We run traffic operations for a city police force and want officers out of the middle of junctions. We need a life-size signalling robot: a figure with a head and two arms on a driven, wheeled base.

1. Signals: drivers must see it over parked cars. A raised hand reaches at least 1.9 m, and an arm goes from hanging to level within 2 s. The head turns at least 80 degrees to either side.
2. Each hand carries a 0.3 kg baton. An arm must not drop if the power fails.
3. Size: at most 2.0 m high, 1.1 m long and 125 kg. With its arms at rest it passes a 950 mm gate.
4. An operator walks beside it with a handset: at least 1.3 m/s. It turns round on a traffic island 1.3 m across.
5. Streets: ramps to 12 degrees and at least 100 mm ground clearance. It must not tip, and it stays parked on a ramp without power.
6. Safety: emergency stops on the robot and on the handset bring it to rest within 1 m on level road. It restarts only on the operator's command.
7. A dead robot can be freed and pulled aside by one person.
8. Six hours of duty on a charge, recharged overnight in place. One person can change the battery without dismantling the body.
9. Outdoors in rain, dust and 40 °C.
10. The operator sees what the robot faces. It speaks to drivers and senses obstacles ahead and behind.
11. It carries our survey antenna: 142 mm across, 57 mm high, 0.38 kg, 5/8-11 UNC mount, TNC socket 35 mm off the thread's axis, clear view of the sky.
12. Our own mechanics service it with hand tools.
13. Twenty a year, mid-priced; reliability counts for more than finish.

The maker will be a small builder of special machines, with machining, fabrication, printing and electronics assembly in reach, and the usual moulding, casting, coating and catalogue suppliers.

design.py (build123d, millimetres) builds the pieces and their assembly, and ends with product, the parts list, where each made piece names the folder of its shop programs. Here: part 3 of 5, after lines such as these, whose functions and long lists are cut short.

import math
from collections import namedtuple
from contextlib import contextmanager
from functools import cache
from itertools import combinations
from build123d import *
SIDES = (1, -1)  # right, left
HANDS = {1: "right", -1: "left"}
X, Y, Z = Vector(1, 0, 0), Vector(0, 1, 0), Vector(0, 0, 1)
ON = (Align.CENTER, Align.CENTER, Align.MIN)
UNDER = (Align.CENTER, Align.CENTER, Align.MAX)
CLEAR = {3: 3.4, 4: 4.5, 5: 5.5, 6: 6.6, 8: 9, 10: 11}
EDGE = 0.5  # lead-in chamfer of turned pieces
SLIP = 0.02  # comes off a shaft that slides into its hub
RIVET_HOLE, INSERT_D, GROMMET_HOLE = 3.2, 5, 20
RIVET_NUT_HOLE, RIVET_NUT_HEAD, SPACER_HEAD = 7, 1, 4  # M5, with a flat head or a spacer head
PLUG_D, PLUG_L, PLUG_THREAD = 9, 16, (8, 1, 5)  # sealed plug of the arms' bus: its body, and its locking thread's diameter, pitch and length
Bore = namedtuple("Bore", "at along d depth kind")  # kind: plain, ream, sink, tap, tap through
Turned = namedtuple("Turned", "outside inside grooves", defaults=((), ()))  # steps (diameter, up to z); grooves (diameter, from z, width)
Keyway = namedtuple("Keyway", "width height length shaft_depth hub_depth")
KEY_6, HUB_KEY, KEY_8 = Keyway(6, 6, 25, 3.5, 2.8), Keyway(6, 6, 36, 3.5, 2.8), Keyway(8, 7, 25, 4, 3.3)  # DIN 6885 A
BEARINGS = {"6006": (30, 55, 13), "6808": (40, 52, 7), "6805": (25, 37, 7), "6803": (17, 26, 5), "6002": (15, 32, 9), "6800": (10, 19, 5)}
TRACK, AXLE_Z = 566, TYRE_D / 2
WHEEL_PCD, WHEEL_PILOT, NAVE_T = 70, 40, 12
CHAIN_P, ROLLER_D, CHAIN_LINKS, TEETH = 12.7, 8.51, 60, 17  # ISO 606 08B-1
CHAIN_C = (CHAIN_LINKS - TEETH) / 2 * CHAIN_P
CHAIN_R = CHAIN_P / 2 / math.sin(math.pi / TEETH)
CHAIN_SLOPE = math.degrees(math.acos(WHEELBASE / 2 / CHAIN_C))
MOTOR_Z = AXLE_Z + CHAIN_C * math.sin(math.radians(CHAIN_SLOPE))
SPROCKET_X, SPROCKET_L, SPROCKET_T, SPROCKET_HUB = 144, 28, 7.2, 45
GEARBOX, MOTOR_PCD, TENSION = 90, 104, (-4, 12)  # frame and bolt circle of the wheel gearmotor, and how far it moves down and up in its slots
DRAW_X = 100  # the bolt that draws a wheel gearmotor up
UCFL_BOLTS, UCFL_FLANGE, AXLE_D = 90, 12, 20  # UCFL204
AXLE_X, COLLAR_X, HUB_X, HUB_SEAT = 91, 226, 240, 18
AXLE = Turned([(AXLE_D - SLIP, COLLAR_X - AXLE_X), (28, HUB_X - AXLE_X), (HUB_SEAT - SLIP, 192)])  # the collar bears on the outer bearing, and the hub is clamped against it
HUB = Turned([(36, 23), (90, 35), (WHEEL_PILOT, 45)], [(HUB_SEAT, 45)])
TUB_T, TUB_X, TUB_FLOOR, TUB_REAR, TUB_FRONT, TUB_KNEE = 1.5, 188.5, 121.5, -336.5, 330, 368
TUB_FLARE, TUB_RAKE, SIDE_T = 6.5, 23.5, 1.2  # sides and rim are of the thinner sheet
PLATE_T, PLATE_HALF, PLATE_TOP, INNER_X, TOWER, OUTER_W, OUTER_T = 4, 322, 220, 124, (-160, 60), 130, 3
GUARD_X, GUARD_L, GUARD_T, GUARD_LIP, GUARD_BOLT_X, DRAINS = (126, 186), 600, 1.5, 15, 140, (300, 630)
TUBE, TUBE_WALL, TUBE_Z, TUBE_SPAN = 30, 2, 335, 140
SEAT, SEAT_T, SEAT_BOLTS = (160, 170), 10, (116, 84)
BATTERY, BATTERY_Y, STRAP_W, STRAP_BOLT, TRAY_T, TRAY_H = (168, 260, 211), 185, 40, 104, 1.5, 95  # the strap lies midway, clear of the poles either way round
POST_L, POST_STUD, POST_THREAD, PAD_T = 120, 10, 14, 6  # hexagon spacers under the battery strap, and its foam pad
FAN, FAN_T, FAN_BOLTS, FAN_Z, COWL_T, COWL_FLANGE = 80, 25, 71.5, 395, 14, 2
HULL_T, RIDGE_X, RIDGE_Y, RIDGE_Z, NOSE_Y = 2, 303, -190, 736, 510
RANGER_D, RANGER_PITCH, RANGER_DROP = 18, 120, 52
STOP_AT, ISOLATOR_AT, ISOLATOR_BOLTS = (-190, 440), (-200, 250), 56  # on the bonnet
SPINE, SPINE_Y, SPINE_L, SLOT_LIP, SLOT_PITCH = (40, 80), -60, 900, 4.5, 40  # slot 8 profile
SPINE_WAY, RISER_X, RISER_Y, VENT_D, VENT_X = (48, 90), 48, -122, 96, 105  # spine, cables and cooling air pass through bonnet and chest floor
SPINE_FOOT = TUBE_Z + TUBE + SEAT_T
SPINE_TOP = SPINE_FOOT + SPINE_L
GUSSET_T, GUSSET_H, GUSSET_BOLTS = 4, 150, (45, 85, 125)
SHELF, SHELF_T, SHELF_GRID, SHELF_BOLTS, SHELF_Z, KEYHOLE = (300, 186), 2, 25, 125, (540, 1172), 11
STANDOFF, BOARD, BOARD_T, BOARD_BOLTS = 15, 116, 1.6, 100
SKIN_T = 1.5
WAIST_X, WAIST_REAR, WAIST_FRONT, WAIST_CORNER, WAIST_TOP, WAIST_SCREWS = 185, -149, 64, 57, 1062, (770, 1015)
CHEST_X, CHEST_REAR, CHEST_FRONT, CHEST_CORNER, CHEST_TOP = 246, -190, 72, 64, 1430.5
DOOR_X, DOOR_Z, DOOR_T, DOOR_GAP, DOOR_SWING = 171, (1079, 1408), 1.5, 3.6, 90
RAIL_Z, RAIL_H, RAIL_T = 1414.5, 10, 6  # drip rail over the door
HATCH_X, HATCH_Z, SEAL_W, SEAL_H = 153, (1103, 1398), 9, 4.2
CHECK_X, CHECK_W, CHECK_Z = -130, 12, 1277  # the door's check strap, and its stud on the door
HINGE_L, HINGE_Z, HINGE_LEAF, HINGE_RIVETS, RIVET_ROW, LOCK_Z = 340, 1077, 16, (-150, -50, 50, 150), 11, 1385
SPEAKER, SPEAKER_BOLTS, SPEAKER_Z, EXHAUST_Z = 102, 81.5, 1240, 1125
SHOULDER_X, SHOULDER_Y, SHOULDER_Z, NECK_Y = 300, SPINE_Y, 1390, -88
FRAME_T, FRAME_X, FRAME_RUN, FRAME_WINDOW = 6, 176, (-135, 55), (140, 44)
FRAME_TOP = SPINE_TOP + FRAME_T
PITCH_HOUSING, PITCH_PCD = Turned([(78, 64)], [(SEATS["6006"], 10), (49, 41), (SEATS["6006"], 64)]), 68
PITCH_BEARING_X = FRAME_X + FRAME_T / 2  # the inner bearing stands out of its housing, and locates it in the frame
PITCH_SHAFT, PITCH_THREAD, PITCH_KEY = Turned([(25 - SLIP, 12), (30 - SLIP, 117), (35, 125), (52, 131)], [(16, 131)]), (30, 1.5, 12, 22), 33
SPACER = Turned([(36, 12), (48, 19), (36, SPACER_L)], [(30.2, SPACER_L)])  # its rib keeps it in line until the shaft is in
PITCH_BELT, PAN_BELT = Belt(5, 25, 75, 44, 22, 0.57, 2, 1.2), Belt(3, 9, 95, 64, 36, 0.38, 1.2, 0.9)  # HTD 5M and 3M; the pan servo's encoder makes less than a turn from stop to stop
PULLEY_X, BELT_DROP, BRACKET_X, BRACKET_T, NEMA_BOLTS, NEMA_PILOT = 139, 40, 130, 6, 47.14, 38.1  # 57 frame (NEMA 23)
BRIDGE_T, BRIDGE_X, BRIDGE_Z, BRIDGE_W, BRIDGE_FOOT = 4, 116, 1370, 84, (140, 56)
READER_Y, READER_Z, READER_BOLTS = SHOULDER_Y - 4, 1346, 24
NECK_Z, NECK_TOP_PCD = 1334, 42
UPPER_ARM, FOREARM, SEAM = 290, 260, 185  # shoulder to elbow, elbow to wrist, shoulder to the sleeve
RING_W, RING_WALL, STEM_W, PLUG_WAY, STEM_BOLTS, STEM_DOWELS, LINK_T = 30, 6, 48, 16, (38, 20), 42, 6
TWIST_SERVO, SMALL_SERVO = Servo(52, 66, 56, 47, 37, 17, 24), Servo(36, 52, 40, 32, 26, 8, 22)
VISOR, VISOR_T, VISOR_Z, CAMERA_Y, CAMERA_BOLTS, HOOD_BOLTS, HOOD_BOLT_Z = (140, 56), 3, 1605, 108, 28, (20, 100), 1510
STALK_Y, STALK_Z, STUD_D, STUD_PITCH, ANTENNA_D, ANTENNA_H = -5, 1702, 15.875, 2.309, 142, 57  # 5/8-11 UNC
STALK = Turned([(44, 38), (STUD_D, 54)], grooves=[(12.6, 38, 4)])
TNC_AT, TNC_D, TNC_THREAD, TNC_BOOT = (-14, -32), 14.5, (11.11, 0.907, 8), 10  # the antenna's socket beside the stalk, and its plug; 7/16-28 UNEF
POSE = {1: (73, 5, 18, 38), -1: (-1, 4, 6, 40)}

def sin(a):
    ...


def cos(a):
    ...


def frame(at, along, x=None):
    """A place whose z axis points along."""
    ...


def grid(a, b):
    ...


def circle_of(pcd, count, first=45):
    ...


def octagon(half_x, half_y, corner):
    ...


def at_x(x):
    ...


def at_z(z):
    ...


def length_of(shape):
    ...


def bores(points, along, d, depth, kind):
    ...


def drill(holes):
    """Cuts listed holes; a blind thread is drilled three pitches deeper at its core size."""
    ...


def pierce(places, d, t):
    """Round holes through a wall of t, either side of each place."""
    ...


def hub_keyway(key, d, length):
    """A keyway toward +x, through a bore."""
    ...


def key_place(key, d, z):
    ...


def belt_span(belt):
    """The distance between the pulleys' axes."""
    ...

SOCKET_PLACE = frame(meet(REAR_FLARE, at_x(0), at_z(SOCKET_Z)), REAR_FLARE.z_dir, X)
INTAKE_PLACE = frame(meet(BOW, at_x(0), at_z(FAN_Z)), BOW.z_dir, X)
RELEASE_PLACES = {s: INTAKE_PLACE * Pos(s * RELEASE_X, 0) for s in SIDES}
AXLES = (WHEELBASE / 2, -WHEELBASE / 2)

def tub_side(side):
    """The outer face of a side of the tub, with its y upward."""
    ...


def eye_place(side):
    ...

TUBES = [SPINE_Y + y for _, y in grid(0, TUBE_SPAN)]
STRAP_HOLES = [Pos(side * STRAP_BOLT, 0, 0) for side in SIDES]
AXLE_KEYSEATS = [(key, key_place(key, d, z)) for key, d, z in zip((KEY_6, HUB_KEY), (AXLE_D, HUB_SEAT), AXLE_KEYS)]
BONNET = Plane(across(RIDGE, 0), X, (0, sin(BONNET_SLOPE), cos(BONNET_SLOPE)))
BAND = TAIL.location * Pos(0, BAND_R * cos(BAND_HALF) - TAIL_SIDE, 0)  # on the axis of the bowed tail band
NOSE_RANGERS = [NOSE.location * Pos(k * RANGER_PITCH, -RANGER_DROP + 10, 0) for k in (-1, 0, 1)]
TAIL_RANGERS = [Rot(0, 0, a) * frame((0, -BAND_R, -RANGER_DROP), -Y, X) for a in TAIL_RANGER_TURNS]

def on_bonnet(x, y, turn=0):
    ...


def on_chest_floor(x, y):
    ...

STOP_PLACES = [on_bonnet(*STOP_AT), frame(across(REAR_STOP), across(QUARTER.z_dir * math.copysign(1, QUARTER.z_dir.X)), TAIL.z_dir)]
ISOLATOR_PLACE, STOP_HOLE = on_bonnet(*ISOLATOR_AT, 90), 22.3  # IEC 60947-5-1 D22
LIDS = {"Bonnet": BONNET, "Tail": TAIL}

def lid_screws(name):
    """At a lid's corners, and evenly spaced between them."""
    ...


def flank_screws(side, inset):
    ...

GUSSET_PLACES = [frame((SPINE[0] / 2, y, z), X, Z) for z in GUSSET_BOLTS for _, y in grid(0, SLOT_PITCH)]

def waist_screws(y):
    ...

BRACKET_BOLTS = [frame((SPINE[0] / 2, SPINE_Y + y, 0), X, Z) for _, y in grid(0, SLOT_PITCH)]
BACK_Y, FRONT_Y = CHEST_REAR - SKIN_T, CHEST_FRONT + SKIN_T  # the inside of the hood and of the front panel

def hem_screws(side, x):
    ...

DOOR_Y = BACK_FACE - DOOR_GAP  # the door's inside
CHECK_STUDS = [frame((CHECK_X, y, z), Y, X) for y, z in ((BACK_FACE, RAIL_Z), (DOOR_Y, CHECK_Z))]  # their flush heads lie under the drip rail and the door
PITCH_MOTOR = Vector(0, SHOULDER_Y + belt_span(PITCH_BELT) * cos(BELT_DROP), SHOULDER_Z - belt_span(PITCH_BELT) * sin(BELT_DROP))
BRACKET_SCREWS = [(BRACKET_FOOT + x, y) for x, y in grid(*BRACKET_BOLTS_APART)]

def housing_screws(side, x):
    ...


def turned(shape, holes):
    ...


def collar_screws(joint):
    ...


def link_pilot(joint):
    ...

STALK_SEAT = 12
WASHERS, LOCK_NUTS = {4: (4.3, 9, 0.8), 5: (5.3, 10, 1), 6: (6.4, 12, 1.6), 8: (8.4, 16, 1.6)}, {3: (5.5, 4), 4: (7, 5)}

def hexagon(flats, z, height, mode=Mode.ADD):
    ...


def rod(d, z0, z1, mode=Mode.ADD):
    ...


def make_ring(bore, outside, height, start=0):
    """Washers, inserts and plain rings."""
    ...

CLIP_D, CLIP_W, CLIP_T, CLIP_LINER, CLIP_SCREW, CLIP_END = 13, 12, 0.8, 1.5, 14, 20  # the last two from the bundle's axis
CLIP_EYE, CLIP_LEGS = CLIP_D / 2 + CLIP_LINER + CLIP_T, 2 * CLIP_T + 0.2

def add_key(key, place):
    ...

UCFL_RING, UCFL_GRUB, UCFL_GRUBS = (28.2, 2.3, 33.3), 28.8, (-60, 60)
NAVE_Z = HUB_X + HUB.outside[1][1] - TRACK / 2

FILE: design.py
def sprocket_holes(rows):
    return bores([(SPROCKET_HUB / 2, 0, (SPROCKET_L + SPROCKET_T * (2 - rows)) / 2)], -X, 6, 10, "tap through")


@cache
def make_sprocket(rows):
    """One row, with a tooth over the keyway, or two rows with a gap over it."""
    with BuildPart() as sprocket:
        rod(SPROCKET_HUB, 0, SPROCKET_L)
        with BuildSketch(*[at_z(z) for z in (0, SPROCKET_L - SPROCKET_T)[:rows]]):
            Circle(CHAIN_R + 2.4)
            with PolarLocations(CHAIN_R, TEETH, 180 * rows):
                Circle(ROLLER_D / 2 + 0.05, mode=Mode.SUBTRACT)
                Polygon((-1.5, -4), (3, -5.7), (3, 5.7), (-1.5, 4), align=None, mode=Mode.SUBTRACT)
        extrude(amount=SPROCKET_T)
        rod(AXLE_D, 0, SPROCKET_L, Mode.SUBTRACT)
        hub_keyway(KEY_6, AXLE_D, SPROCKET_L)
        drill(sprocket_holes(rows))
    return sprocket.part


def chain_pin(s):
    """The pin so many pitches round the loop; the motor's sprocket lies at the origin, the axle's along x."""
    half, s = divmod(s % CHAIN_LINKS, CHAIN_LINKS / 2)
    turn = max(s - CHAIN_C / CHAIN_P, 0) * 360 / TEETH
    pin = Vector(min(s * CHAIN_P, CHAIN_C) + CHAIN_R * sin(turn), CHAIN_R * cos(turn))
    return Vector(CHAIN_C, 0) - pin if half else pin


@cache
def make_chain():
    pins = [chain_pin(k - CHAIN_SLOPE * TEETH / 360) for k in range(CHAIN_LINKS + 1)]
    with BuildPart() as chain:
        for first, inside, outside in ((0, 3.9, 5.65), (1, 5.65, 7.25)):
            with BuildSketch(at_z(inside), at_z(-outside)):
                for a, b in zip(pins[first::2], pins[first + 1::2]):
                    SlotCenterPoint((a + b) / 2, b, 11.8)
            extrude(amount=outside - inside)
        with Locations(*pins[1:]):
            Cylinder(ROLLER_D / 2, 7.8)
            Cylinder(2.2, 17)
    return chain.part


def sockets(places, d=8):
    """Keyed sockets for plugs; each place lies on a socket's mouth."""
    with Locations(*places):
        Cylinder(d / 2, 4, align=UNDER)
        with Locations((d / 2, 0, 0)):
            Box(2, 1.2, 1.5, align=UNDER, mode=Mode.SUBTRACT)


def journal(d):
    """The seat of a bought unit's output, behind its face."""
    rod(d + 0.1, -3, 10, Mode.SUBTRACT)
    rod(d + 6.1, -16.05, -2.95, Mode.SUBTRACT)


def bus_sockets(places):
    """The threaded mouths that take the bus plugs."""
    with Locations(*places):
        Cylinder(PLUG_THREAD[0] / 2, PLUG_THREAD[2] + 1, align=UNDER, mode=Mode.SUBTRACT)


@cache
def make_bus_plug():
    with BuildPart() as plug:
        rod(PLUG_D, 0, PLUG_L)
        chamfer(plug.edges().group_by(Axis.Z)[-1], 1.2)
        rod(PLUG_THREAD[0], -PLUG_THREAD[2], 0)
    return plug.part


WHEEL_MOTOR_L, WHEEL_MOTOR_AXIS, BRAKE_D, BRAKE_AT = 255, -42, 68, 190
WHEEL_MOTOR_HOLES = (bores([(x, y, 0) for x, y in circle_of(MOTOR_PCD, 4)], -Z, 8, 18, "tap")
                     + [Bore(Vector(-TUBES[1], s * GEARBOX / 2, DRAW_X - INNER_X), Y * -s, 8, 26, "tap") for s in SIDES])  # foot holes


@cache
def make_wheel_gearmotor():
    with BuildPart() as motor:
        Box(GEARBOX, GEARBOX, -2 * WHEEL_MOTOR_AXIS, align=UNDER)
        fillet(motor.edges().filter_by(Axis.Z), 8)
        with Locations(frame((0, 0, WHEEL_MOTOR_AXIS), X)):
            for d, end in ((80, BRAKE_AT), (BRAKE_D, WHEEL_MOTOR_L - 14), (22, WHEEL_MOTOR_L)):  # motor, brake and encoder, socket
                Cylinder(d / 2, end, align=ON)
        journal(AXLE_D)
        drill(WHEEL_MOTOR_HOLES)
    return motor.part


LEVER_L, LEVER_SPAN = 110, 34


@cache
def make_brake_lever():
    """The brake's hand release: a yoke with its lever and the abutment of the Bowden cable, drawn at rest."""
    with BuildPart() as lever:
        rod(BRAKE_D + 4, 0, LEVER_SPAN)
        with Locations((0, 0, 0), (0, 0, LEVER_SPAN - 3)):
            Box(LEVER_L + 7, 14, 3, align=(Align.MIN, Align.CENTER, Align.MIN))
        rod(BRAKE_D, 0, LEVER_SPAN, Mode.SUBTRACT)
        split(bisect_by=at_x(0))
        with Locations((LEVER_L, 0, 0)):
            Cylinder(1, LEVER_SPAN, align=ON)
    return lever.part


@cache
def make_output_shaft(d, stub, key, key_z, bore=0):
    """The turning part of a gearmotor or servo, with its key or its flat."""
    with BuildPart() as shaft:
        rod(d + 6, -16, -3)
        rod(d, -3, stub)
        chamfer(shaft.edges().group_by(Axis.Z)[-1], EDGE)
        if key:
            add_key(key, key_place(key, d, key_z))
        else:
            with Locations((d / 2 - 0.5, 0, key_z)):
                Box(2, d, stub, align=(Align.MIN, Align.CENTER, Align.MIN), mode=Mode.SUBTRACT)
        if bore:
            rod(bore, -16, stub, Mode.SUBTRACT)
    return shaft.part


PITCH_MOTOR_L, PITCH_STUB, KEY_4 = 123, (12, 36), Keyway(4, 4, 20, 2.5, 1.8)
PITCH_MOTOR_HOLES = bores([(x, y, 0) for x, y in grid(NEMA_BOLTS, NEMA_BOLTS)], -Z, 5, 12, "tap")
PITCH_MOTOR_PORTS = [frame((31, 0, z), X) for z in (-87.5, -58)]  # supply and bus, ring encoder


@cache
def make_pitch_gearmotor():
    with BuildPart() as motor:
        rod(54, -PITCH_MOTOR_L, 0)
        for z, length in ((0, 14), (-52, PITCH_MOTOR_L - 52)):  # gearbox flange; motor with brake and driver
            with BuildSketch(at_z(z)):
                Polygon(*octagon(28.5, 28.5, 2), align=None)
            extrude(amount=-length)
        rod(NEMA_PILOT, 0, 2)
        sockets(PITCH_MOTOR_PORTS, 12)
        journal(PITCH_STUB[0])
        drill(PITCH_MOTOR_HOLES)
    return motor.part


def pitch_radius(belt, teeth):
    return teeth * belt.pitch / (2 * math.pi)


Pulley = namedtuple("Pulley", "belt teeth bore hubs key grub")  # hubs: (diameter, from, to) and grub: from the belt's middle
BELT_X, PAN_BELT_Z = PULLEY_X + PITCH_BELT.width / 2 + 2.5, 1352.5
PITCH_PULLEY = Pulley(PITCH_BELT, PITCH_BELT.big, 30, [(44, 0, PITCH_BEARING_X - BELT_X - 1), (SPACER.outside[0][0], 0, PITCH_BEARING_X - BELT_X)], KEY_8, None)  # its nose bears on the inner ring
MOTOR_PULLEY = Pulley(PITCH_BELT, PITCH_BELT.small, PITCH_STUB[0], [], KEY_4, 0)
NECK_PULLEY = Pulley(PAN_BELT, PAN_BELT.big, 40, [(52, NECK_Z + 6 - PAN_BELT_Z, 0), (44, 0, BRIDGE_Z - PAN_BELT_Z)], None, -9.6)
PAN_PULLEY = Pulley(PAN_BELT, PAN_BELT.small, SMALL_SERVO.shaft, [(18, 0, 13)], None, 9.8)


def pulley_holes(pulley):
    top = pulley.hubs[0][0] / 2 if pulley.hubs else pitch_radius(pulley.belt, pulley.teeth)
    return [] if pulley.grub is None else bores([(top, 0, pulley.grub)], -X, 4, top - pulley.bore / 2 + 0.6, "tap through")


def make_pulley(pulley):
    """The small pulley has the flanges; the large one has none, and slides into its belt."""
    belt, flanged = pulley.belt, pulley.teeth == pulley.belt.small
    r, half = pitch_radius(belt, pulley.teeth) - belt.land, belt.width / 2 + (1 if flanged else 2.5)
    with BuildPart() as wheel:
        with BuildSketch():
            Circle(r)
            with PolarLocations(r, pulley.teeth):
                SlotOverall(2 * belt.depth + 0.3, 0.62 * belt.pitch, mode=Mode.SUBTRACT)
        extrude(amount=half, both=True)
        for z in (half, -half - 1.5) if flanged else ():
            rod(2 * r + 5, z, z + 1.5)
        for hub in pulley.hubs:
            rod(*hub)
        rod(pulley.bore, -30, 30, Mode.SUBTRACT)
        if pulley.key:
            hub_keyway(pulley.key, pulley.bore, 30)
        drill(pulley_holes(pulley))
    return wheel.part


@cache
def make_belt(belt):
    """The large pulley lies at the origin, the small one along x."""
    span, r1, r2 = belt_span(belt), pitch_radius(belt, belt.big), pitch_radius(belt, belt.small)
    lean = math.degrees(math.asin((r1 - r2) / span))
    with BuildPart() as loop:
        with BuildSketch():
            for h, mode in ((belt.back, Mode.ADD), (-belt.land, Mode.SUBTRACT)):
                a, b = ([(x + (r + h) * sin(lean), s * (r + h) * cos(lean)) for s in SIDES] for x, r in ((0, r1), (span, r2)))
                with BuildLine():
                    ThreePointArc(a[0], (-r1 - h, 0), a[1])
                    Line(a[1], b[1])
                    ThreePointArc(b[1], (span + r2 + h, 0), b[0])
                    Line(b[0], a[0])
                make_face(mode=mode)
            teeth = range(3, int(span * cos(lean) / belt.pitch) - 1)
            with Locations(*[Rot(0, 0, -s * lean) * Pos(k * belt.pitch, s * (r1 - belt.land - belt.depth / 2 + 0.3)) for s in SIDES for k in teeth]):
                Rectangle(0.55 * belt.pitch, belt.depth + 0.6)
        extrude(amount=belt.width / 2, both=True)
    return loop.part


@cache
def make_shaft_nut():
    with BuildPart() as nut:
        add(turned(Turned([(45, 7)], [(PITCH_THREAD[0], 7)]), []))
        with PolarLocations(22.5, 4):
            Box(4, 5, 16, mode=Mode.SUBTRACT)
    return nut.part


ENCODER_RING, ENCODER_GRUB = Turned([(36, 7), (46, 12)], [(25, 12)]), 3.5  # hub, magnetic track
ENCODER_HOLES = bores([(ENCODER_RING.outside[0][0] / 2, 0, ENCODER_GRUB)], -X, 4, 6, "tap through")


@cache
def make_encoder_ring():
    return turned(ENCODER_RING, ENCODER_HOLES)


READER = (36, 26, 15)
READER_HOLES = bores([(x, 0, 0) for x, _ in grid(READER_BOLTS, 0)], Z, 4, 8, "tap")


@cache
def make_encoder_reader():
    with BuildPart() as reader:
        with Locations((0, READER[1] / 2 - 6, 0)):
            Box(*READER, align=ON)
        drill(READER_HOLES)
    return reader.part


def actuator_ports(joint):
    """The bus comes in through the ring's stem; it goes out at a tangent, and winds round the driver as the link swings."""
    return [frame((1 - joint.case / 2, 0, 0), -X, Z), Rot(0, 0, joint.outlet) * frame((joint.case / 2 - 9, 0, -(RING_W / 2 + joint.gap) / 2), -Y, X)]


@cache
def make_actuator_case(joint):
    bore, _, width = BEARINGS[joint.idler]
    inlet, outlet = actuator_ports(joint)
    with BuildPart() as case:
        rod(joint.case - SLIP, -RING_W / 2, joint.gap - 2)
        rod(joint.case + 2 * RING_WALL, RING_W / 2, RING_W / 2 + 4)
        rod(joint.case - 30, 1.5 - joint.gap, 0)  # driver
        with Locations(inlet):
            Cylinder(PLUG_D / 2 + 1, 2, align=ON, mode=Mode.SUBTRACT)
        with Locations(outlet * Pos(-2.5, 0, 0)):
            Box(PLUG_D + 6, PLUG_D + 1, 8, align=UNDER)
        bus_sockets([inlet, outlet])
        rod(bore + 2.5, -joint.gap, 0)
        rod(bore - SLIP, -joint.gap - width, 0)
        rod(joint.flange + 0.1, joint.gap - 12, joint.gap, Mode.SUBTRACT)
        pierce([Pos(x, y, RING_W / 2 + 3) for x, y in collar_screws(joint)], CLEAR[3], 3)
    return case.part


def output_holes(joint):
    return bores([(x, y, joint.gap) for x, y in circle_of(joint.pcd, 6, 0)], -Z, joint.screw, 8, "tap")


@cache
def make_actuator_output(joint):
    with BuildPart() as output:
        rod(joint.flange, joint.gap - 12, joint.gap)
        rod(link_pilot(joint), joint.gap, joint.gap + 3)
        drill(output_holes(joint))
    return output.part


SERVO_FLANGE, TWIST_BORE = 3, 10  # a bus plug passes the bore
SERVO_PORTS = {TWIST_SERVO: [frame((x, 0, -38), -Z, X) for x in (-33, 33)], SMALL_SERVO: [frame((0, 0, -SMALL_SERVO.length - 3), -Z, X)]}
PAN_PORT = frame((0, SMALL_SERVO.d / 2 + 2, -40), Y)


@cache
def make_servo_case(servo):
    with BuildPart() as case:
        with BuildSketch():
            RectangleRounded(servo.flange, servo.flange, 3)
            with Locations(*grid(servo.bolts, servo.bolts)):
                Circle(CLEAR[3] / 2, mode=Mode.SUBTRACT)
        extrude(amount=-SERVO_FLANGE)
        rod(servo.d, -servo.length, 0)
        rod(servo.pilot - 3 * SLIP, 0, 2)
        with Locations(*SERVO_PORTS[servo]):
            Box(16, 12, 14, align=UNDER)
        bus_sockets(SERVO_PORTS[servo])
        journal(servo.shaft)
        if servo is TWIST_SERVO:
            rod(TWIST_BORE, -servo.length, 0, Mode.SUBTRACT)
        else:
            sockets([PAN_PORT], 7)
    return case.part


Unit = namedtuple("Unit", "size bolts at ports edge")  # at: on its tray; ports: along its lower edge (-1) or its face (0)
UNITS = {"Drive controller": Unit((120, 116, 42), (100, 100), (87.5, 25), 10, 0), "Fuse block": Unit((116, 50, 36), (100, 25), (87.5, -62.5), 7, 0),
         "Contactor": Unit((44, 64, 56), (0, 50), (-62.5, 50), 3, 0), "Precharge relay": Unit((44, 64, 34), (0, 50), (0, 0), 3, 0),
         "Safety relay": Unit((116, 66, 40), (100, 50), (-87.5, -50), 9, 0), "Computer": Unit((116, 116, 46), (100, 100), (-87.5, 0), 8, -1),
         "Router": Unit((116, 70, 28), (100, 50), (87.5, 25), 2, 0), "Converter": Unit((116, 66, 34), (100, 50), (87.5, -50), 4, 0),
         "Receiver": Unit((66, 66, 24), (50, 50), (-87.5, 25), 2, 0), "Amplifier": Unit((116, 40, 30), (100, 0), (-87.5, -50), 2, 0),
         "Radio stop": Unit((44, 64, 24), (0, 50), (0, 0), 3, 0)}


def unit_holes(unit):
    return bores([(x, y, 0) for x, y in grid(*unit.bolts)], Z, 4, 8, "tap")


def unit_port(unit, k):
    """The mouth of a unit's socket or stud, its z axis pointing out."""
    w, h, t = unit.size
    share = (k + 0.5) / unit.ports - 0.5
    if unit.edge:
        return frame((share * w, unit.edge * (h / 2 + 5), t - 10), Y * unit.edge)
    return Pos(0, share * h, t + 5) if h > w else Pos(share * w, 0, t + 5)


@cache
def make_unit(name):
    unit = UNITS[name]
    w, h, t = unit.size
    with BuildPart() as box:
        Box(w, h, t, align=ON)
        fillet(box.edges().filter_by(Axis.Z), 3)
        if w > 100:
            with Locations(*[(0, s * (h / 4 + 3), t) for s in SIDES]), GridLocations(8, 0, w // 8 - 1, 1):
                Box(4, h / 2 - 14, 8, mode=Mode.SUBTRACT)  # fins
        with Locations(*[unit_port(unit, k) for k in range(unit.ports)]):
            Cylinder(5.5, 6, align=UNDER)
        drill(unit_holes(unit))
    return box.part


POLES = [Vector(x, 90, BATTERY[2] + 12) for x, _ in grid(100, 0)]  # plus, minus
POLE_HOLES = bores(POLES, -Z, 8, 13, "tap")
FUSE_BAR, FUSE_STUD = 4, Vector(-35, 0, 28)


def make_battery():
    with BuildPart() as battery:
        Box(*BATTERY, align=ON)
        fillet(battery.edges().filter_by(Axis.Z), 8)
        chamfer(battery.edges().group_by(Axis.Z)[0] + battery.edges().group_by(Axis.Z)[-1], 2)
        with Locations(*POLES):
            Cylinder(11, 14, align=UNDER)
        with BuildSketch(*[Plane.XZ.offset(y) for y in (-50, 50)]):  # carrying handles
            with Locations((0, BATTERY[2])):
                RectangleRounded(124, 76, 14)
                RectangleRounded(108, 60, 8, mode=Mode.SUBTRACT)
        extrude(amount=8, both=True)
        drill(POLE_HOLES)
    return battery.part


def make_terminal_fuse():
    """A bar on the battery's pole, with the fuse and its capped stud at the far end."""
    with BuildPart() as fuse:
        with BuildSketch():
            SlotCenterPoint((FUSE_STUD.X / 2, 0), (0, 0), 22)
            Circle(8.4 / 2, mode=Mode.SUBTRACT)
        extrude(amount=FUSE_BAR)
        with Locations((FUSE_STUD.X, 0, FUSE_BAR)):
            Box(21, 21, 12, align=ON)
            Cylinder(8, FUSE_STUD.Z - FUSE_BAR, align=ON)
    return fuse.part


@cache
def make_fan():
    with BuildPart() as fan:
        with BuildSketch():
            RectangleRounded(FAN, FAN, 4)
            Circle(FAN / 2 - 2, mode=Mode.SUBTRACT)
            with Locations(*grid(FAN_BOLTS, FAN_BOLTS)):
                Circle(CLEAR[4] / 2, mode=Mode.SUBTRACT)
        extrude(amount=-FAN_T)
        rod(32, -FAN_T, -3)
        with Locations((0, 0, -FAN_T)), PolarLocations(FAN / 4 + 3, 4, 45):
            Box(FAN / 2 - 6, 3, 2, align=ON)
        with Locations((0, 0, -12)), PolarLocations(25, 7):
            Box(22, 17, 1.2, rotation=(40, 0, 0))
    return fan.part


@cache
def make_fan_cowl():
    """Louvres that slope down and out, before the room of a filter mat; its y points down."""
    bolts = [Pos(p) for p in grid(FAN_BOLTS, FAN_BOLTS)]
    with BuildPart() as cowl:
        with BuildSketch():
            RectangleRounded(FAN + 6, FAN + 6, 6)
        extrude(amount=COWL_T)
        rod(FAN - 4, 0, 6, Mode.SUBTRACT)
        with BuildSketch(Plane.YZ):
            with GridLocations(9, 0, 7, 1):
                Polygon((-4, 5), (3, 5), (12, COWL_T), (5, COWL_T), align=None)
        extrude(amount=29, both=True, mode=Mode.SUBTRACT)
        pierce(bolts, CLEAR[4], COWL_T)
        with Locations(*[p * Pos(0, 0, COWL_FLANGE) for p in bolts]):
            Cylinder(4.3, COWL_T, align=ON, mode=Mode.SUBTRACT)
    return cowl.part


SPEAKER_T, SPEAKER_DEPTH = 3, 37


def make_speaker():
    with BuildPart() as speaker:
        with BuildSketch():
            RectangleRounded(SPEAKER, SPEAKER, 10)
            with Locations(*grid(SPEAKER_BOLTS, SPEAKER_BOLTS)):
                Circle(CLEAR[4] / 2, mode=Mode.SUBTRACT)
        extrude(amount=-SPEAKER_T)
        with Locations((0, 0, -SPEAKER_T)):
            Cone(28, 46, 16, align=UNDER)
        rod(56, -SPEAKER_DEPTH, -SPEAKER_T)
        Cone(12, 44, 15, align=UNDER, mode=Mode.SUBTRACT)
    return speaker.part


BARREL_L, BARREL_NUT = 40, (24, 4)


@cache
def make_barrel(head, height):
    """An M18 ranger or socket, with its head outside the panel."""
    with BuildPart() as barrel:
        rod(head, 0, height)
        chamfer(barrel.edges().group_by(Axis.Z)[-1], 1)
        rod(RANGER_D, -BARREL_L, 0)
        rod(head - 8, height - 1, height, Mode.SUBTRACT)
    return barrel.part


@cache
def make_release_handle():
    with BuildPart() as handle:
        rod(24, 0, 5)
        rod(10, 0, 28)
        with Locations((0, 0, 28)):
            Cylinder(7, 60, rotation=(0, 90, 0))
        rod(RANGER_D, -BARREL_L, 0)
    return handle.part


STOP_BARREL, STOP_BLOCK, STOP_CATCH = 16, 37, 21.2


@cache
def make_stop_button():
    with BuildPart() as button:
        rod(40, 20, 39)
        fillet(button.edges().group_by(Axis.Z)[-1], 9)
        rod(29.5, 0, 11)
        rod(22, -STOP_BARREL, 20)
        add(make_ring(STOP_CATCH, 22, 1.5, 3 - STOP_BARREL), mode=Mode.SUBTRACT)
    return button.part


@cache
def make_stop_contacts():
    with BuildPart() as block:
        with Locations((0, 0, 6 - STOP_BARREL)):
            Box(30, 38, STOP_BLOCK, align=UNDER)
        rod(22, -STOP_BARREL, 0, Mode.SUBTRACT)
        add(make_ring(STOP_CATCH, 22, 1.5, 3 - STOP_BARREL))  # its latch
    return block.part


ISOLATOR_T, ISOLATOR_STUDS = 40, [Vector(x, 0, -52) for x, _ in grid(32, 0)]
ISOLATOR_HOLES = bores([(x, 0, 0) for x, _ in grid(ISOLATOR_BOLTS, 0)], -Z, 4, 10, "tap")


def make_isolator():
    with BuildPart() as switch:
        Box(68, 68, ISOLATOR_T, align=UNDER)
        fillet(switch.edges().filter_by(Axis.Z), 6)
        rod(39, 0, 10)
        Box(10, 36, 26, align=ON)
        with Locations(*ISOLATOR_STUDS):
            Cylinder(7, 14, align=ON)
        drill(ISOLATOR_HOLES)
    return switch.part


CAMERA = (38, 38, 22)
CAMERA_HOLES = bores([(x, 0, 0) for x, _ in grid(CAMERA_BOLTS, 0)], Z, 4, 8, "tap")


def make_camera():
    with BuildPart() as camera:
        Box(*CAMERA, align=ON)
        rod(16, 0, CAMERA[2] + 13)
        drill(CAMERA_HOLES)
    return camera.part


TNC_Z = 6  # over the antenna's foot


def make_antenna():
    r = ANTENNA_D / 2
    with BuildPart() as antenna:
        with BuildSketch(Plane.XZ):
            with BuildLine():
                Polyline((r - 6, ANTENNA_H - 15), (r, ANTENNA_H - 19), (r, ANTENNA_H - 24), (30, 12), (24, 0), (STUD_D / 2, 0), (STUD_D / 2, 20), (0, 20), (0, ANTENNA_H))
                TangentArc((0, ANTENNA_H), (r - 6, ANTENNA_H - 15), tangent=(1, 0))
            make_face()
        revolve(axis=Axis.Z)
        with Locations((*TNC_AT, TNC_Z)):
            Cylinder(6.5, 16, align=ON)
            Cylinder(TNC_THREAD[0] / 2, TNC_THREAD[2], align=UNDER)
    return antenna.part


def make_antenna_plug():
    """Drawn from the face of its socket; its boot stands on the crown and closes the hole there."""
    seat = -TNC_Z - STALK.outside[0][1]
    with BuildPart() as plug:
        for d, low, high in ((TNC_D, -18, 0), (12, seat, 0), (TNC_D, seat, seat + 4), (TNC_BOOT, seat - STALK_SEAT, 0)):
            rod(d, low, high)
        rod(TNC_THREAD[0], -TNC_THREAD[2] - 1, 0, Mode.SUBTRACT)
    return plug.part


AERIAL = (100, 44, 8)
AERIAL_PORTS = [Pos(x, 0, AERIAL[2] + 3) for x in (-10, 10)]  # router, radio stop


def make_aerial():
    with BuildPart() as aerial:
        with BuildSketch():
            RectangleRounded(*AERIAL[:2], 6)
        extrude(amount=AERIAL[2])
        sockets(AERIAL_PORTS)
    return aerial.part


LEAF_T, KNUCKLE = 0.8, 20


def make_hinge_leaf(leaf):
    """Leaf 0 points down the hood and holds the pin, leaf 1 points up the door; drawn shut, with the pin along x."""
    s = 1 - 2 * leaf
    with BuildPart() as half:
        with Locations((0, s * (DOOR_GAP - LEAF_T) / 2, -s * HINGE_LEAF / 2)):
            Box(HINGE_L, LEAF_T, HINGE_LEAF)
        Cylinder(DOOR_GAP / 2, HINGE_L, rotation=(0, 90, 0))
        with Locations(*[((k + 0.5) * KNUCKLE - HINGE_L / 2, 0, 0) for k in range(1 - leaf, HINGE_L // KNUCKLE, 2)]):
            Box(KNUCKLE + 0.2, 2 * DOOR_GAP, DOOR_GAP + 0.6, mode=Mode.SUBTRACT)
        Cylinder(1 + 0.03 * leaf, HINGE_L, rotation=(0, 90, 0), mode=Mode.SUBTRACT if leaf else Mode.ADD)
        pierce([frame((x, 0, -s * RIVET_ROW), Y) for x in HINGE_RIVETS], RIVET_HOLE, DOOR_GAP)
    return half.part


def make_door_gasket():
    """A hollow D profile round the hatch, butted at the bottom, drawn at its free height; the door presses it in by 0.6."""
    w, h = HATCH_X + SEAL_W / 2, (HATCH_Z[1] - HATCH_Z[0] + SEAL_W) / 2
    with BuildPart() as gasket:
        with BuildLine() as path:
            FilletPolyline((0.2, -h), (w, -h), (w, h), (-w, h), (-w, -h), (-0.2, -h), radius=8 + SEAL_W / 2)
        with BuildSketch(Plane((0.2, -h, 0), Y, X)):
            for wall, mode in ((0, Mode.ADD), (1, Mode.SUBTRACT)):
                with BuildLine():
                    arch = ThreePointArc((wall - SEAL_W / 2, wall), (0, SEAL_H - wall), (SEAL_W / 2 - wall, wall))
                    Line(arch @ 1, arch @ 0)
                make_face(mode=mode)
        sweep(path=path.line)
    return gasket.part


CHECK_T, CHECK_END, CHECK_BEND, CHECK_Y = 1, 7, 7, -179


def make_check_strap():
    """It hangs in a loop behind the shut door, and is taut when the door lies level."""
    hood, door = BACK_Y + CHECK_T / 2, DOOR_Y + SKIN_T + CHECK_T / 2
    taut = math.hypot(RAIL_Z - HINGE_Z, CHECK_Z - HINGE_Z + DOOR_GAP)
    low = (RAIL_Z + CHECK_Z - taut) / 2 + CHECK_BEND
    with BuildPart() as strap:
        with BuildLine(at_x(CHECK_X)) as path:
            FilletPolyline((hood, RAIL_Z + CHECK_END), (hood, HATCH_Z[1] + 2), (CHECK_Y, HATCH_Z[1] - 20), (CHECK_Y, low), (door, low), (door, CHECK_Z + CHECK_END), radius=CHECK_BEND)
        with BuildSketch(Plane((CHECK_X, hood, RAIL_Z + CHECK_END), X, Z)):
            Rectangle(CHECK_W, CHECK_T)
        sweep(path=path.line)
        pierce(CHECK_STUDS, 4.3, SKIN_T + CHECK_T)
    return strap.part


LOCK_D, LOCK_L, LOCK_PLUG, LOCK_GRIP = 16, 10, 11, DOOR_T + DOOR_GAP + SKIN_T


def make_lock_barrel():
    with BuildPart() as barrel:
        rod(LOCK_D, -LOCK_L, 0)
        Box(LOCK_D, 13.5, 2 * LOCK_L, mode=Mode.INTERSECT)
        rod(19, 0, 2)
        chamfer(barrel.edges().group_by(Axis.Z)[-1], 0.8)
        rod(LOCK_PLUG + 0.1, -LOCK_L, 2, Mode.SUBTRACT)
    return barrel.part


def make_lock_plug():
    with BuildPart() as plug:
        rod(LOCK_PLUG, -LOCK_L - 0.2, 2)
        Box(6, 6, LOCK_L + 2.2, align=UNDER)
        Box(6.8, 2.3, 16, mode=Mode.SUBTRACT)
    return plug.part

def make_lock_cam():
    root = -LOCK_L - 0.2
    with BuildPart() as cam:
        with BuildSketch(Plane.XZ):
            Polygon((-6.5, root), (12, root), (15, -LOCK_GRIP), (17, -LOCK_GRIP), (17, -LOCK_GRIP - 2), (16, -LOCK_GRIP - 2), (13, root - 2), (-6.5, root - 2), align=None)
        extrude(amount=6.5, both=True)
        with BuildSketch(at_x(17)):  # the tongue's wings draw the door onto its gasket
            face = [(-8, -LOCK_GRIP - 2.8), (-1.5, -LOCK_GRIP), (1.5, -LOCK_GRIP), (8, -LOCK_GRIP - 2.8)]
            Polygon(*face, *[(y, z - 2) for y, z in face[::-1]], align=None)
        extrude(amount=13, dir=X)
        Box(6, 6, 30, mode=Mode.SUBTRACT)
        hexagon(9, root - 2, -3)
    return cam.part


# ======== Layout: where each copy lies, what it moves with, and the order of assembly ========

BASE, HERE = "base", Location()
at, bodies, joins, benches = {}, {BASE: []}, [], [[]]
joints, couples, drives, tools, wheels = [], [], [], [], []


def xyz(v):
    return [round(c, 4) for c in Vector(v)]


def way_of(place, move):
    """A move in a piece's own coordinates, as the robot sees it."""
    return (place * Pos(move)).position - place.position


def put(piece, place, on=BASE):
    at.setdefault(piece, []).append(place)
    bodies.setdefault(on, []).append(f"{piece}-{len(at[piece])}")
    return bodies[on][-1]


def step(names, *moves, **words):
    """A step on the present bench; its moves lead from the place outward."""
    if moves:
        words |= {"path": [xyz(m) for m in moves]} if moves[1:] else {"from": xyz(moves[0].normalized()), "travel": round(moves[0].length, 1)}
    benches[-1].append({"put": list(names), **words})


def fit(piece, place, *moves, on=BASE, **joined):
    """Places a copy and fits it; the moves are in its own coordinates. press=, weld=, stake= or glue= name what it is joined to."""
    name = put(piece, place, on)
    step([name], *[way_of(place, m) for m in moves])
    joins.extend([name, other, how] for how, others in joined.items() for other in ([others] if isinstance(others, str) else others))
    return name


def fit_unit(fixed, moving, *moves):
    """The two parts of a bought unit, each (piece, place, body); the moves are in the first one's coordinates."""
    names = [put(*fixed), put(*moving)]
    step(names, *[way_of(fixed[1], m) for m in moves])
    return names


@contextmanager
def aside(name, *moves):
    """What is fitted inside is built on a bench of its own, and then goes in as one."""
    benches.append([])
    yield
    steps = benches.pop()
    benches[-1].append({"group": name, "steps": steps})
    step([f"@{name}"], *moves)


def screws(kind, d, length, places, on=BASE, lift=0, washer=False, nut=None, then=()):
    """Screws whose heads lie `lift` above the places, with washers under them or lock nuts `nut` below; `then` is the rest of their way.

    Every screw in a metal thread that has no lock nut goes in with medium threadlocker, which the joins leave out"""
    for place in places:
        seat = place * Pos(0, 0, lift)
        if washer:
            fit(f"Washer M{d}", seat, Z * 10, *then, on=on)
            seat *= Pos(0, 0, WASHERS[d][2])
        fit(f"{kind} M{d}x{length}", seat, Z * (length + 2), *then, on=on)
        if nut is not None:
            fit(f"Lock nut M{d}", place * Pos(0, 0, -nut) * FLIP, Z * 12, on=on)


def clinch(d, sheet, places):
    """Self-clinching nuts behind the places."""
    for place in places:
        fit(f"Clinch nut M{d}", place * FLIP, Z * 6, press=sheet)


def rivet_nuts(piece, wall, places):
    """They are set once the wall is coated."""
    for place in places:
        fit(piece, place, Z * 20, stake=wall)


def seal_hatch(name, face, wall, nuts):
    rivet_nuts(nuts, wall, [face.location * p for p in lid_screws(name)])
    fit(f"{name} gasket", face.location, Z * 10, glue=wall)


def close_hatch(name, face, *moves):
    seat = face.offset(SPACER_HEAD).location
    fit(f"{name} lid", seat, Z * 20, *moves)
    screws("Button screw", 5, 16, [seat * p for p in lid_screws(name)], lift=HULL_T)


def plug_in(place, ports, on, travel=10):
    for port in ports:
        fit("Bus plug", place * port, Z * travel, on=on)


def grommets(piece, sheet, on_sheet, t):
    for s in SIDES:
        fit(piece, on_sheet(s * RISER_X, RISER_Y) * Pos(0, 0, t), Z * 10, snap=sheet)


def bearing(code, place, move, housing, outer_on, inner_on):
    outer, inner = fit_unit((f"Outer ring {code}", place, outer_on), (f"Inner ring {code}", place, inner_on), move)
    joins.append([outer, housing, "press"])
    return inner


def hinge(name, on, moves, place, axis=Z, **words):
    joints.append({"name": name, "type": "hinge", "on": on, "moves": moves, "at": xyz(place.position), "axis": xyz(way_of(place, axis)), **words})


def driven(name, on, moves, place, axis, span, pose, by, rated, speed, brake=False):
    hinge(name, on, moves, place, axis, range=[end - pose for end in span])
    drives.append({"joint": name, "by": by, "rated": rated, "peak": 2 * rated, "speed": speed, "brake": brake})


def spots(place, points, z=0):
    return [place * Pos(x, y, z) for x, y in points]


FLIP = Rot(180, 0, 0)
TRAYS = [frame((0, SPINE_Y + s * SPINE[1] / 2, z), Y * s, X * -s) for s, z in ((-1, SHELF_Z[0]), (-1, SHELF_Z[1]), (1, SHELF_Z[1]))]
BATTERY_PLACE, SPINE_PLACE, HEAD = Pos(0, BATTERY_Y, TUB_FLOOR + TRAY_T), Pos(0, SPINE_Y, SPINE_FOOT), Pos(0, NECK_Y, 0)
STRAP_PLACE = Pos(0, BATTERY_Y, TUB_FLOOR + TRAY_T + TRAY_H + POST_L)
GUSSETS, BOARD_AT = [SPINE_PLACE * Rot(0, 0, a) for a in (0, 180)], (87.5, 0)


def weld_nuts(sheet, x, way):
    for y in AXLES:
        for dy, _ in grid(UCFL_BOLTS, 0):
            fit("Weld nut M10", frame((x, y + dy, AXLE_Z), X * way), Z * 10, weld=sheet)


def weld_tub():
    floor = fit("Tub floor", HERE)
    walls = []
    for s in SIDES:
        with aside(f"{HANDS[s]} tub side", X * 30 * s):
            side = fit(f"{HANDS[s].title()} tub side", HERE, weld=floor)
            weld_nuts(side, s * TUB_X, -s)
            for y in AXLES:
                fit("Outer plate", tub_side(s).location * Pos(s * y, 0), Z * 10, weld=side)
        with aside(f"{HANDS[s]} inner plate", X * -s * 20, Z * 480):
            plate = fit("Inner plate", frame((s * (INNER_X + PLATE_T / 2) - PLATE_T / 2, 0, 0), X, Y), weld=floor)
            weld_nuts(plate, s * (INNER_X + PLATE_T), s)
        fit("Tow eye", eye_place(s), X * 20, weld=floor)
        walls += [side, plate]
    tubes = [fit("Cross tube", Pos(0, y, TUBE_Z + TUBE / 2), Z * 260, weld=walls) for y in TUBES]
    fit("Spine seat", Pos(0, SPINE_Y, TUBE_Z + TUBE), Z * 240, weld=tubes)
    with aside("battery tray", Z * 480):
        tray = fit("Battery tray", BATTERY_PLACE, weld=floor)
        clinch(6, tray, [Pos(0, BATTERY_Y, TUB_FLOOR + TRAY_H) * p for p in STRAP_HOLES])
    with aside("rim", Z * 60):
        rim = fit("Hull rim", HERE, weld=[floor, "Right tub side-1", "Left tub side-1"])
        clinch(5, rim, [p for s in SIDES for p in flank_screws(s, HULL_T + SIDE_T)])


def flange_unit(place, body, *moves):
    fit_unit(("Flange unit", place, BASE), ("Flange unit ring", place * Rot(0, 0, 90), body), *moves)


def flange_bolts(place, then=()):
    screws("Hex bolt", 10, 25, spots(place, grid(UCFL_BOLTS, 0), UCFL_FLANGE), then=then)


def grub(d, length, place, r, z, on, then=()):
    """A set screw from +x whose tip bears at the radius r."""
    screws("Set screw", d, length, [place * frame((r + length, 0, z), X, Z)], on, then=then)


def wheel_motor_place(s):
    return frame((s * INNER_X, 0, MOTOR_Z), X * s, -Y)


def brake_lever_place(s):
    return frame((s * (INNER_X + WHEEL_MOTOR_AXIS), -BRAKE_AT - 6, MOTOR_Z), -Y, Z)


def along(s, x, y, z=AXLE_Z, way=1):
    """A place on a wheel's or a wheel motor's axis, with its keyway up."""
    return frame((s * x, y, z), X * s * way, Z)


KEY_TOP = AXLE_D / 2 - KEY_6.shaft_depth + KEY_6.height


def fit_axle(s, y, wheel):
    """An axle in its two bearings, with its sprocket, hub and wheel; gives the sprocket."""
    axle, hub, centre, way = along(s, AXLE_X, y), along(s, HUB_X, y), along(s, TRACK / 2, y), math.copysign(1, y)
    units = [frame((s * x, y, AXLE_Z), X * s * k, Y * s * k) for x, k in ((INNER_X, -1), (TUB_X + SIDE_T + OUTER_T, 1))]
    flange_unit(units[0], wheel, X * -s * 15 * way, Y * 420)
    flange_bolts(units[0], then=(Z * 35, Y * 420) if way > 0 else ())  # in front, through the walls of the battery tray
    seat = along(s, SPROCKET_X + SPROCKET_L * (way < 0), y, way=way)
    sprocket = fit("Sprocket", seat, X * 440, on=wheel)
    with aside(f"{wheel} axle", X * s * 130):
        fit("Axle", axle, on=wheel)
        flange_unit(units[1], wheel, Z * -140)
        fit("Key 6x6x25", axle * AXLE_KEYSEATS[0][1], Z * 10, on=wheel)
    flange_bolts(units[1])
    grub(6, 10, seat, KEY_TOP, sprocket_holes(1)[0].at.Z, wheel)
    for place in [unit * Rot(0, 0, 90 + a) for unit in units for a in UCFL_GRUBS]:
        grub(6, 6, place, AXLE.outside[0][0] / 2, UCFL_GRUB, wheel)
    fit("Key 6x6x36", axle * AXLE_KEYSEATS[1][1], Z * 10, on=wheel)
    fit("Wheel hub", hub, Z * 50, on=wheel)
    fit("Axle washer", hub * Pos(0, 0, length_of(HUB)), Z * 10, on=wheel)
    screws("Hex bolt", 8, 20, [hub], wheel, length_of(HUB) + 4)
    wheels.append([wheel, fit_unit(("Tyre", centre, wheel), ("Rim", centre, wheel), Z * 70)[0]])
    screws("Hex bolt", 8, 25, spots(centre, circle_of(WHEEL_PCD, 4), NAVE_Z + NAVE_T), wheel, washer=True)
    hinge(wheel, BASE, wheel, Pos(centre.position), -X)
    return sprocket


def guard_seat(s, y, lift=RIVET_NUT_HEAD + GUARD_T):
    return Pos(s * GUARD_BOLT_X, y, TUBE_Z + TUBE + lift) * Rot(0, 0, 90 - 90 * s)


def clip_place(s, y):
    return guard_seat(s, y) * Rot(0, 0, 180) * Pos(-CLIP_SCREW, 0, 0)


def fit_wheel_motor(s, front_sprocket, rear_sprocket):
    """One gearmotor drives both wheels of its side by two chains."""
    motor, front, rear = (f"{HANDS[s]} {name}" for name in ("wheel motor", "front wheel", "rear wheel"))
    face, seat = wheel_motor_place(s), along(s, SPROCKET_X, 0, MOTOR_Z)
    double = fit("Double sprocket", seat, Y * -100 * s, X * 350, on=motor)
    unit = fit_unit(("Wheel gearmotor", face, BASE), ("Wheel gearmotor shaft", along(s, INNER_X, 0, MOTOR_Z), motor), Z * -50, X * -290, Y * -400 * s)
    screws("Cap screw", 8, 20, spots(face, circle_of(MOTOR_PCD, 4), PLATE_T), washer=True, then=[Z * 200])
    screws("Hex bolt", 8, 60, [Pos(s * DRAW_X, TUBES[1], TUBE_Z + TUBE)], washer=True)  # it lifts the slackened motor, and so tightens the chains
    fit("Brake lever", brake_lever_place(s), X * 320)
    grub(6, 10, seat, KEY_TOP, sprocket_holes(2)[0].at.Z, motor, then=(Y * 40 * s, Z * 320))
    chains = [put("Chain", frame((s * (SPROCKET_X + SPROCKET_L / 2 - way * (SPROCKET_L - SPROCKET_T) / 2), 0, MOTOR_Z), X * way,
                                 (0, way * cos(CHAIN_SLOPE), -sin(CHAIN_SLOPE)))) for way in SIDES]
    step(chains, in_place="wound")
    hinge(motor, BASE, motor, Pos(face.position), -X)
    couples.extend([{"follows": motor, "drive": rear, "between": [double, rear_sprocket], "belt": chains[1]},
                    {"follows": front, "drive": motor, "between": [front_sprocket, double], "belt": chains[0]}])
    drives.append({"joint": rear, "by": unit, "rated": 50, "peak": 80, "speed": 480, "brake": True})  # for both wheels of the side together
    seal_hatch("Chain", tub_side(s), f"{HANDS[s].title()} tub side-1", "Side rivet nut")
    close_hatch("Chain", tub_side(s), Y * 140, Z * 120)
    for k, y in enumerate(TUBES, 1):
        rivet_nuts("Rivet nut M5", f"Cross tube-{k}", [guard_seat(s, y, 0)])
    fit("Chain guard", Pos(0, 0, TUBE_Z + TUBE + RIVET_NUT_HEAD) * Rot(0, 0, 90 - 90 * s), Z * 260)
    for y in TUBES:
        fit_unit(("Clip band", clip_place(s, y), BASE), ("Clip liner", clip_place(s, y), BASE), Z * 20)
        screws("Cap screw", 5, 14, [guard_seat(s, y)], lift=CLIP_LEGS)


def fan(place, t):
    fit("Fan", place, Z * -30)
    fit("Fan cowl", place * Pos(0, 0, t), Z * 20)
    screws("Button screw", 4, 35, spots(place, grid(FAN_BOLTS, FAN_BOLTS)), lift=t + COWL_FLANGE, nut=FAN_T)


def barrel(piece, place, t, bow=0):
    fit(piece, place * Pos(0, 0, t), Z * (BARREL_L + 5))
    fit("Nut M18x1", place * Pos(0, 0, -bow) * FLIP, Z * BARREL_L)


def unit_place(tray, name, dx=0):
    return TRAYS[tray] * Pos(UNITS[name].at[0] + dx, UNITS[name].at[1], SHELF_T)


BOARD_PLACE = TRAYS[1] * Pos(*BOARD_AT, SHELF_T + STANDOFF)


def fit_tray(k, names, *moves):
    with aside(f"tray {k + 1}", *moves):
        fit("Equipment tray", TRAYS[k])
        for n, name in enumerate(names):
            place = unit_place(k, name, -2 * SHELF_GRID * names[:n].count(name))
            fit(name, place, Z * 20)
            screws("Cap screw", 4, 8, spots(place * FLIP, grid(*UNITS[name].bolts), SHELF_T))
        if "Computer" in names:
            posts = grid(BOARD_BOLTS, BOARD_BOLTS)
            for place in spots(BOARD_PLACE, posts, -STANDOFF):
                fit("Standoff", place, Z * 20)
                screws("Cap screw", 4, 8, [place * FLIP], lift=SHELF_T)
            fit("Joint board", BOARD_PLACE, Z * 20)
            screws("Cap screw", 4, 8, spots(BOARD_PLACE, posts, BOARD_T))
    screws("Cap screw", 6, 12, spots(TRAYS[k], grid(0, SHELF_BOLTS), SHELF_T), then=() if k else (Z * 50, Y * 250))


def fit_base():
    fan(INTAKE_PLACE, TUB_T)
    barrel("Charge socket", SOCKET_PLACE, TUB_T)
    for place in RELEASE_PLACES.values():
        barrel("Release handle", place, TUB_T)
    for hole in STRAP_HOLES:
        fit("Battery post", STRAP_PLACE * hole * Pos(0, 0, -POST_L), Z * 20)
    gusset_bolts = [g * p for g in GUSSETS for p in GUSSET_PLACES]
    bracket_bolts = [Pos(0, 0, z) * p for z in WAIST_SCREWS for p in BRACKET_BOLTS]
    tray_bolts = [p * Rot(0, 0, 90) for tray in TRAYS for p in spots(tray, grid(0, SHELF_BOLTS))]
    with aside("spine", Z * 240):
        fit("Spine", SPINE_PLACE)
        for place in sorted(gusset_bolts + bracket_bolts + tray_bolts, key=lambda p: p.position.Z):
            fit("Slot nut M6", place * Pos(0, 0, -SLOT_LIP), X * (SPINE_TOP + 15 - place.position.Z))
        for place in GUSSETS:
            fit("Spine gusset", place, X * 20)
        screws("Cap screw", 6, 14, gusset_bolts, lift=GUSSET_T)
    screws("Hex bolt", 10, 16, spots(SPINE_PLACE, grid(*SEAT_BOLTS), GUSSET_T))
    fit_tray(0, ["Drive controller", "Fuse block", "Contactor", "Contactor", "Precharge relay", "Safety relay"], Y * -30, Z * 250)
    with aside("upper hull", Z * 780):
        top = fit("Hull top", HERE)
        flanks = [fit(f"{HANDS[s].title()} flank", HERE, X * 30 * s, weld=top) for s in SIDES]
        fit("Tail band", BAND, Y * -30, weld=[top, *flanks])
        for name, deck in LIDS.items():
            seal_hatch(name, deck.offset(HULL_T), top, "Deck rivet nut")
        fit("Waist gasket", BONNET.offset(HULL_T).location, Z * 10, glue=top)
        grommets("Hull grommet", top, on_bonnet, HULL_T)
        for place in NOSE_RANGERS:
            barrel("Ranger", place, HULL_T)
        for place in TAIL_RANGERS:
            barrel("Ranger", BAND * place, HULL_T, 0.2)
        for place in STOP_PLACES:
            button = fit("Stop button", place * Pos(0, 0, HULL_T), Z * 20)
            fit("Stop button nut", place * FLIP, Z * 20)
            fit("Stop contacts", place * Pos(0, 0, HULL_T), Z * -20, snap=button)
        fit("Isolator", ISOLATOR_PLACE, Z * -30)
        screws("Button screw", 4, 10, spots(ISOLATOR_PLACE, grid(ISOLATOR_BOLTS, 0), HULL_T))
    for s in SIDES:
        fit(f"{HANDS[s].title()} skirt", HERE, Z * -32, X * s * 150)
        screws("Button screw", 5, 10, flank_screws(s, -HULL_T))
    for z in WAIST_SCREWS:
        with aside(f"waist bracket at {z}", X * 60):
            bracket = fit("Waist bracket", Pos(0, 0, z))
            clinch(5, bracket, [frame((0, y - s * SHELF_T, z), Y * s) for y, s in ((WAIST_REAR, -1), (WAIST_FRONT, 1))])
    screws("Cap screw", 6, 12, bracket_bolts, lift=SHELF_T)
    with aside("waist", Z * 620):
        floor = fit("Chest floor", HERE)
        clinch(4, floor, [p for s in SIDES for p in hem_screws(s, CHEST_X - SKIN_T)])
        back = fit("Waist back", HERE, Z * -120, weld=floor)
        fit("Waist front", HERE, Z * -420, weld=[floor, back])
        grommets("Chest grommet", floor, on_chest_floor, SKIN_T)
    screws("Button screw", 5, 8, waist_screws(WAIST_REAR) + waist_screws(WAIST_FRONT), lift=SKIN_T)


Arm = namedtuple("Arm", "shoulder upper twist elbow forearm")


def arm_of(s):
    """The frames of an arm: each hangs along its -z; the shoulder's x points outward."""
    pitch, roll, twist, elbow = POSE[s]
    turn = Rot(0, 0, 90 - 90 * s)
    shoulder = Pos(s * SHOULDER_X, SHOULDER_Y, SHOULDER_Z) * Rot(pitch, 0, 0) * turn
    upper = shoulder * Rot(0, -roll, 0)
    twisted = upper * turn * Rot(0, 0, s * twist)
    return Arm(shoulder, upper, twisted, twisted * Pos(0, 0, -UPPER_ARM), twisted * Pos(0, 0, -UPPER_ARM) * Rot(elbow, 0, 0))


def pitch_motor_place(s):
    return frame(PITCH_MOTOR + X * s * BRACKET_X, X * s, Z)


def loop_belt(name, place):
    """An endless belt is hooked over its small pulley first, and meets the large one, which has no flanges, from the side."""
    belt = put(name, place)
    step([belt], in_place="wound")
    return belt


def fit_pitch_drive(s):
    """Bearing housing and gearmotor of one shoulder; gives the motor, its pulley and the belt."""
    hand, place = HANDS[s], frame((s * (FRAME_X + FRAME_T), SHOULDER_Y, SHOULDER_Z), X * s, Z)
    with aside(f"{hand} pitch housing", X * s * 20):
        housing, shoulder = fit("Pitch housing", place), f"{hand} shoulder"
        bearing("6006", place * Pos(0, 0, PITCH_HOUSING.inside[1][1]), Z * 30, housing, BASE, shoulder)
        fit("Bearing spacer", place * Pos(0, 0, PITCH_HOUSING.inside[0][1]), Z * -45, on=shoulder)
        bearing("6006", place * Pos(0, 0, PITCH_BEARING_X - FRAME_X - FRAME_T), Z * -20, housing, BASE, shoulder)
    screws("Cap screw", 5, 16, housing_screws(s, FRAME_X))
    face, foot, motor = pitch_motor_place(s), Pos(0, PITCH_MOTOR.Y, FRAME_TOP) * Rot(0, 0, 90 - 90 * s), f"{hand} pitch motor"
    with aside(f"{hand} pitch gearmotor", Z * 160):
        fit("Motor bracket", foot)
        unit = fit_unit(("Pitch gearmotor", face, BASE), ("Pitch gearmotor shaft", face, motor), Z * -45)
        screws("Cap screw", 5, 14, spots(face, grid(NEMA_BOLTS, NEMA_BOLTS), BRACKET_T))
        pulley = fit("Motor pulley", face * Pos(0, 0, BELT_X - BRACKET_X), Z * 35, on=motor)
        grub(4, 6, face, PITCH_STUB[0] / 2 - KEY_4.shaft_depth + KEY_4.height, BELT_X - BRACKET_X, motor)
        belt = loop_belt("Pitch belt", frame((s * BELT_X, SHOULDER_Y, SHOULDER_Z), X, (0, cos(BELT_DROP), -sin(BELT_DROP))))
    screws("Cap screw", 6, 14, spots(foot * FLIP, BRACKET_SCREWS, FRAME_T), washer=True)
    hinge(motor, BASE, motor, Pos(face.position), X)
    return unit, pulley, belt


def fit_joint(joint, name, ring, link, shaft, shaft_place, flange, on, moves):
    """A ring on the flange of the shaft before it, with its actuator; gives the actuator's parts and the shaft."""
    holder = fit(f"{name} ring", ring, on=on)
    unit = fit_unit((f"{name} actuator", ring, on), (f"{name} actuator output", link, moves), Z * 60)
    screws("Cap screw", 3, 10, spots(ring, collar_screws(joint), RING_W / 2 + 4), on)
    plug_in(ring, actuator_ports(joint), on, 30)
    for y, _ in grid(STEM_DOWELS, 0):
        fit("Dowel", ring * frame((-joint.reach - 5, y, 0), X), Z * -10, on=on, press=holder)
    spindle = fit(shaft, shaft_place, Z * -10, on=on)
    screws("Cap screw", 4, 14, spots(shaft_place * FLIP, grid(*STEM_BOLTS), -flange), on)
    return unit, spindle


def fit_plates(joint, name, link, case, on, moves):
    """The two sides of a link, on the actuator's output and on its idler."""
    drive, idler = link * Pos(0, 0, joint.gap), link * FLIP * Pos(0, 0, joint.gap)
    fit(f"{name} drive plate", drive, Z * 10, on=moves)
    screws("Sunk screw", joint.screw, 12, spots(drive, circle_of(joint.pcd, 6, 0), LINK_T), moves)
    with aside(f"{moves} idler", way_of(idler, Z * 10)):
        plate = fit(f"{name} idler plate", idler, on=moves)
        joins.append([bearing(joint.idler, idler, Z * -10, plate, moves, on), case, "glue"])  # a sliding seat, with retaining compound that a puller parts
    return [drive, idler]


def fit_servo(servo, name, case, output, on, moves):
    unit = fit_unit((name, case, on), (f"{name} shaft", output, moves), Z * -30)
    screws("Cap screw", 3, 8, spots(case * FLIP, grid(servo.bolts, servo.bolts), SERVO_FLANGE), on)
    plug_in(case, SERVO_PORTS[servo], on)
    return unit
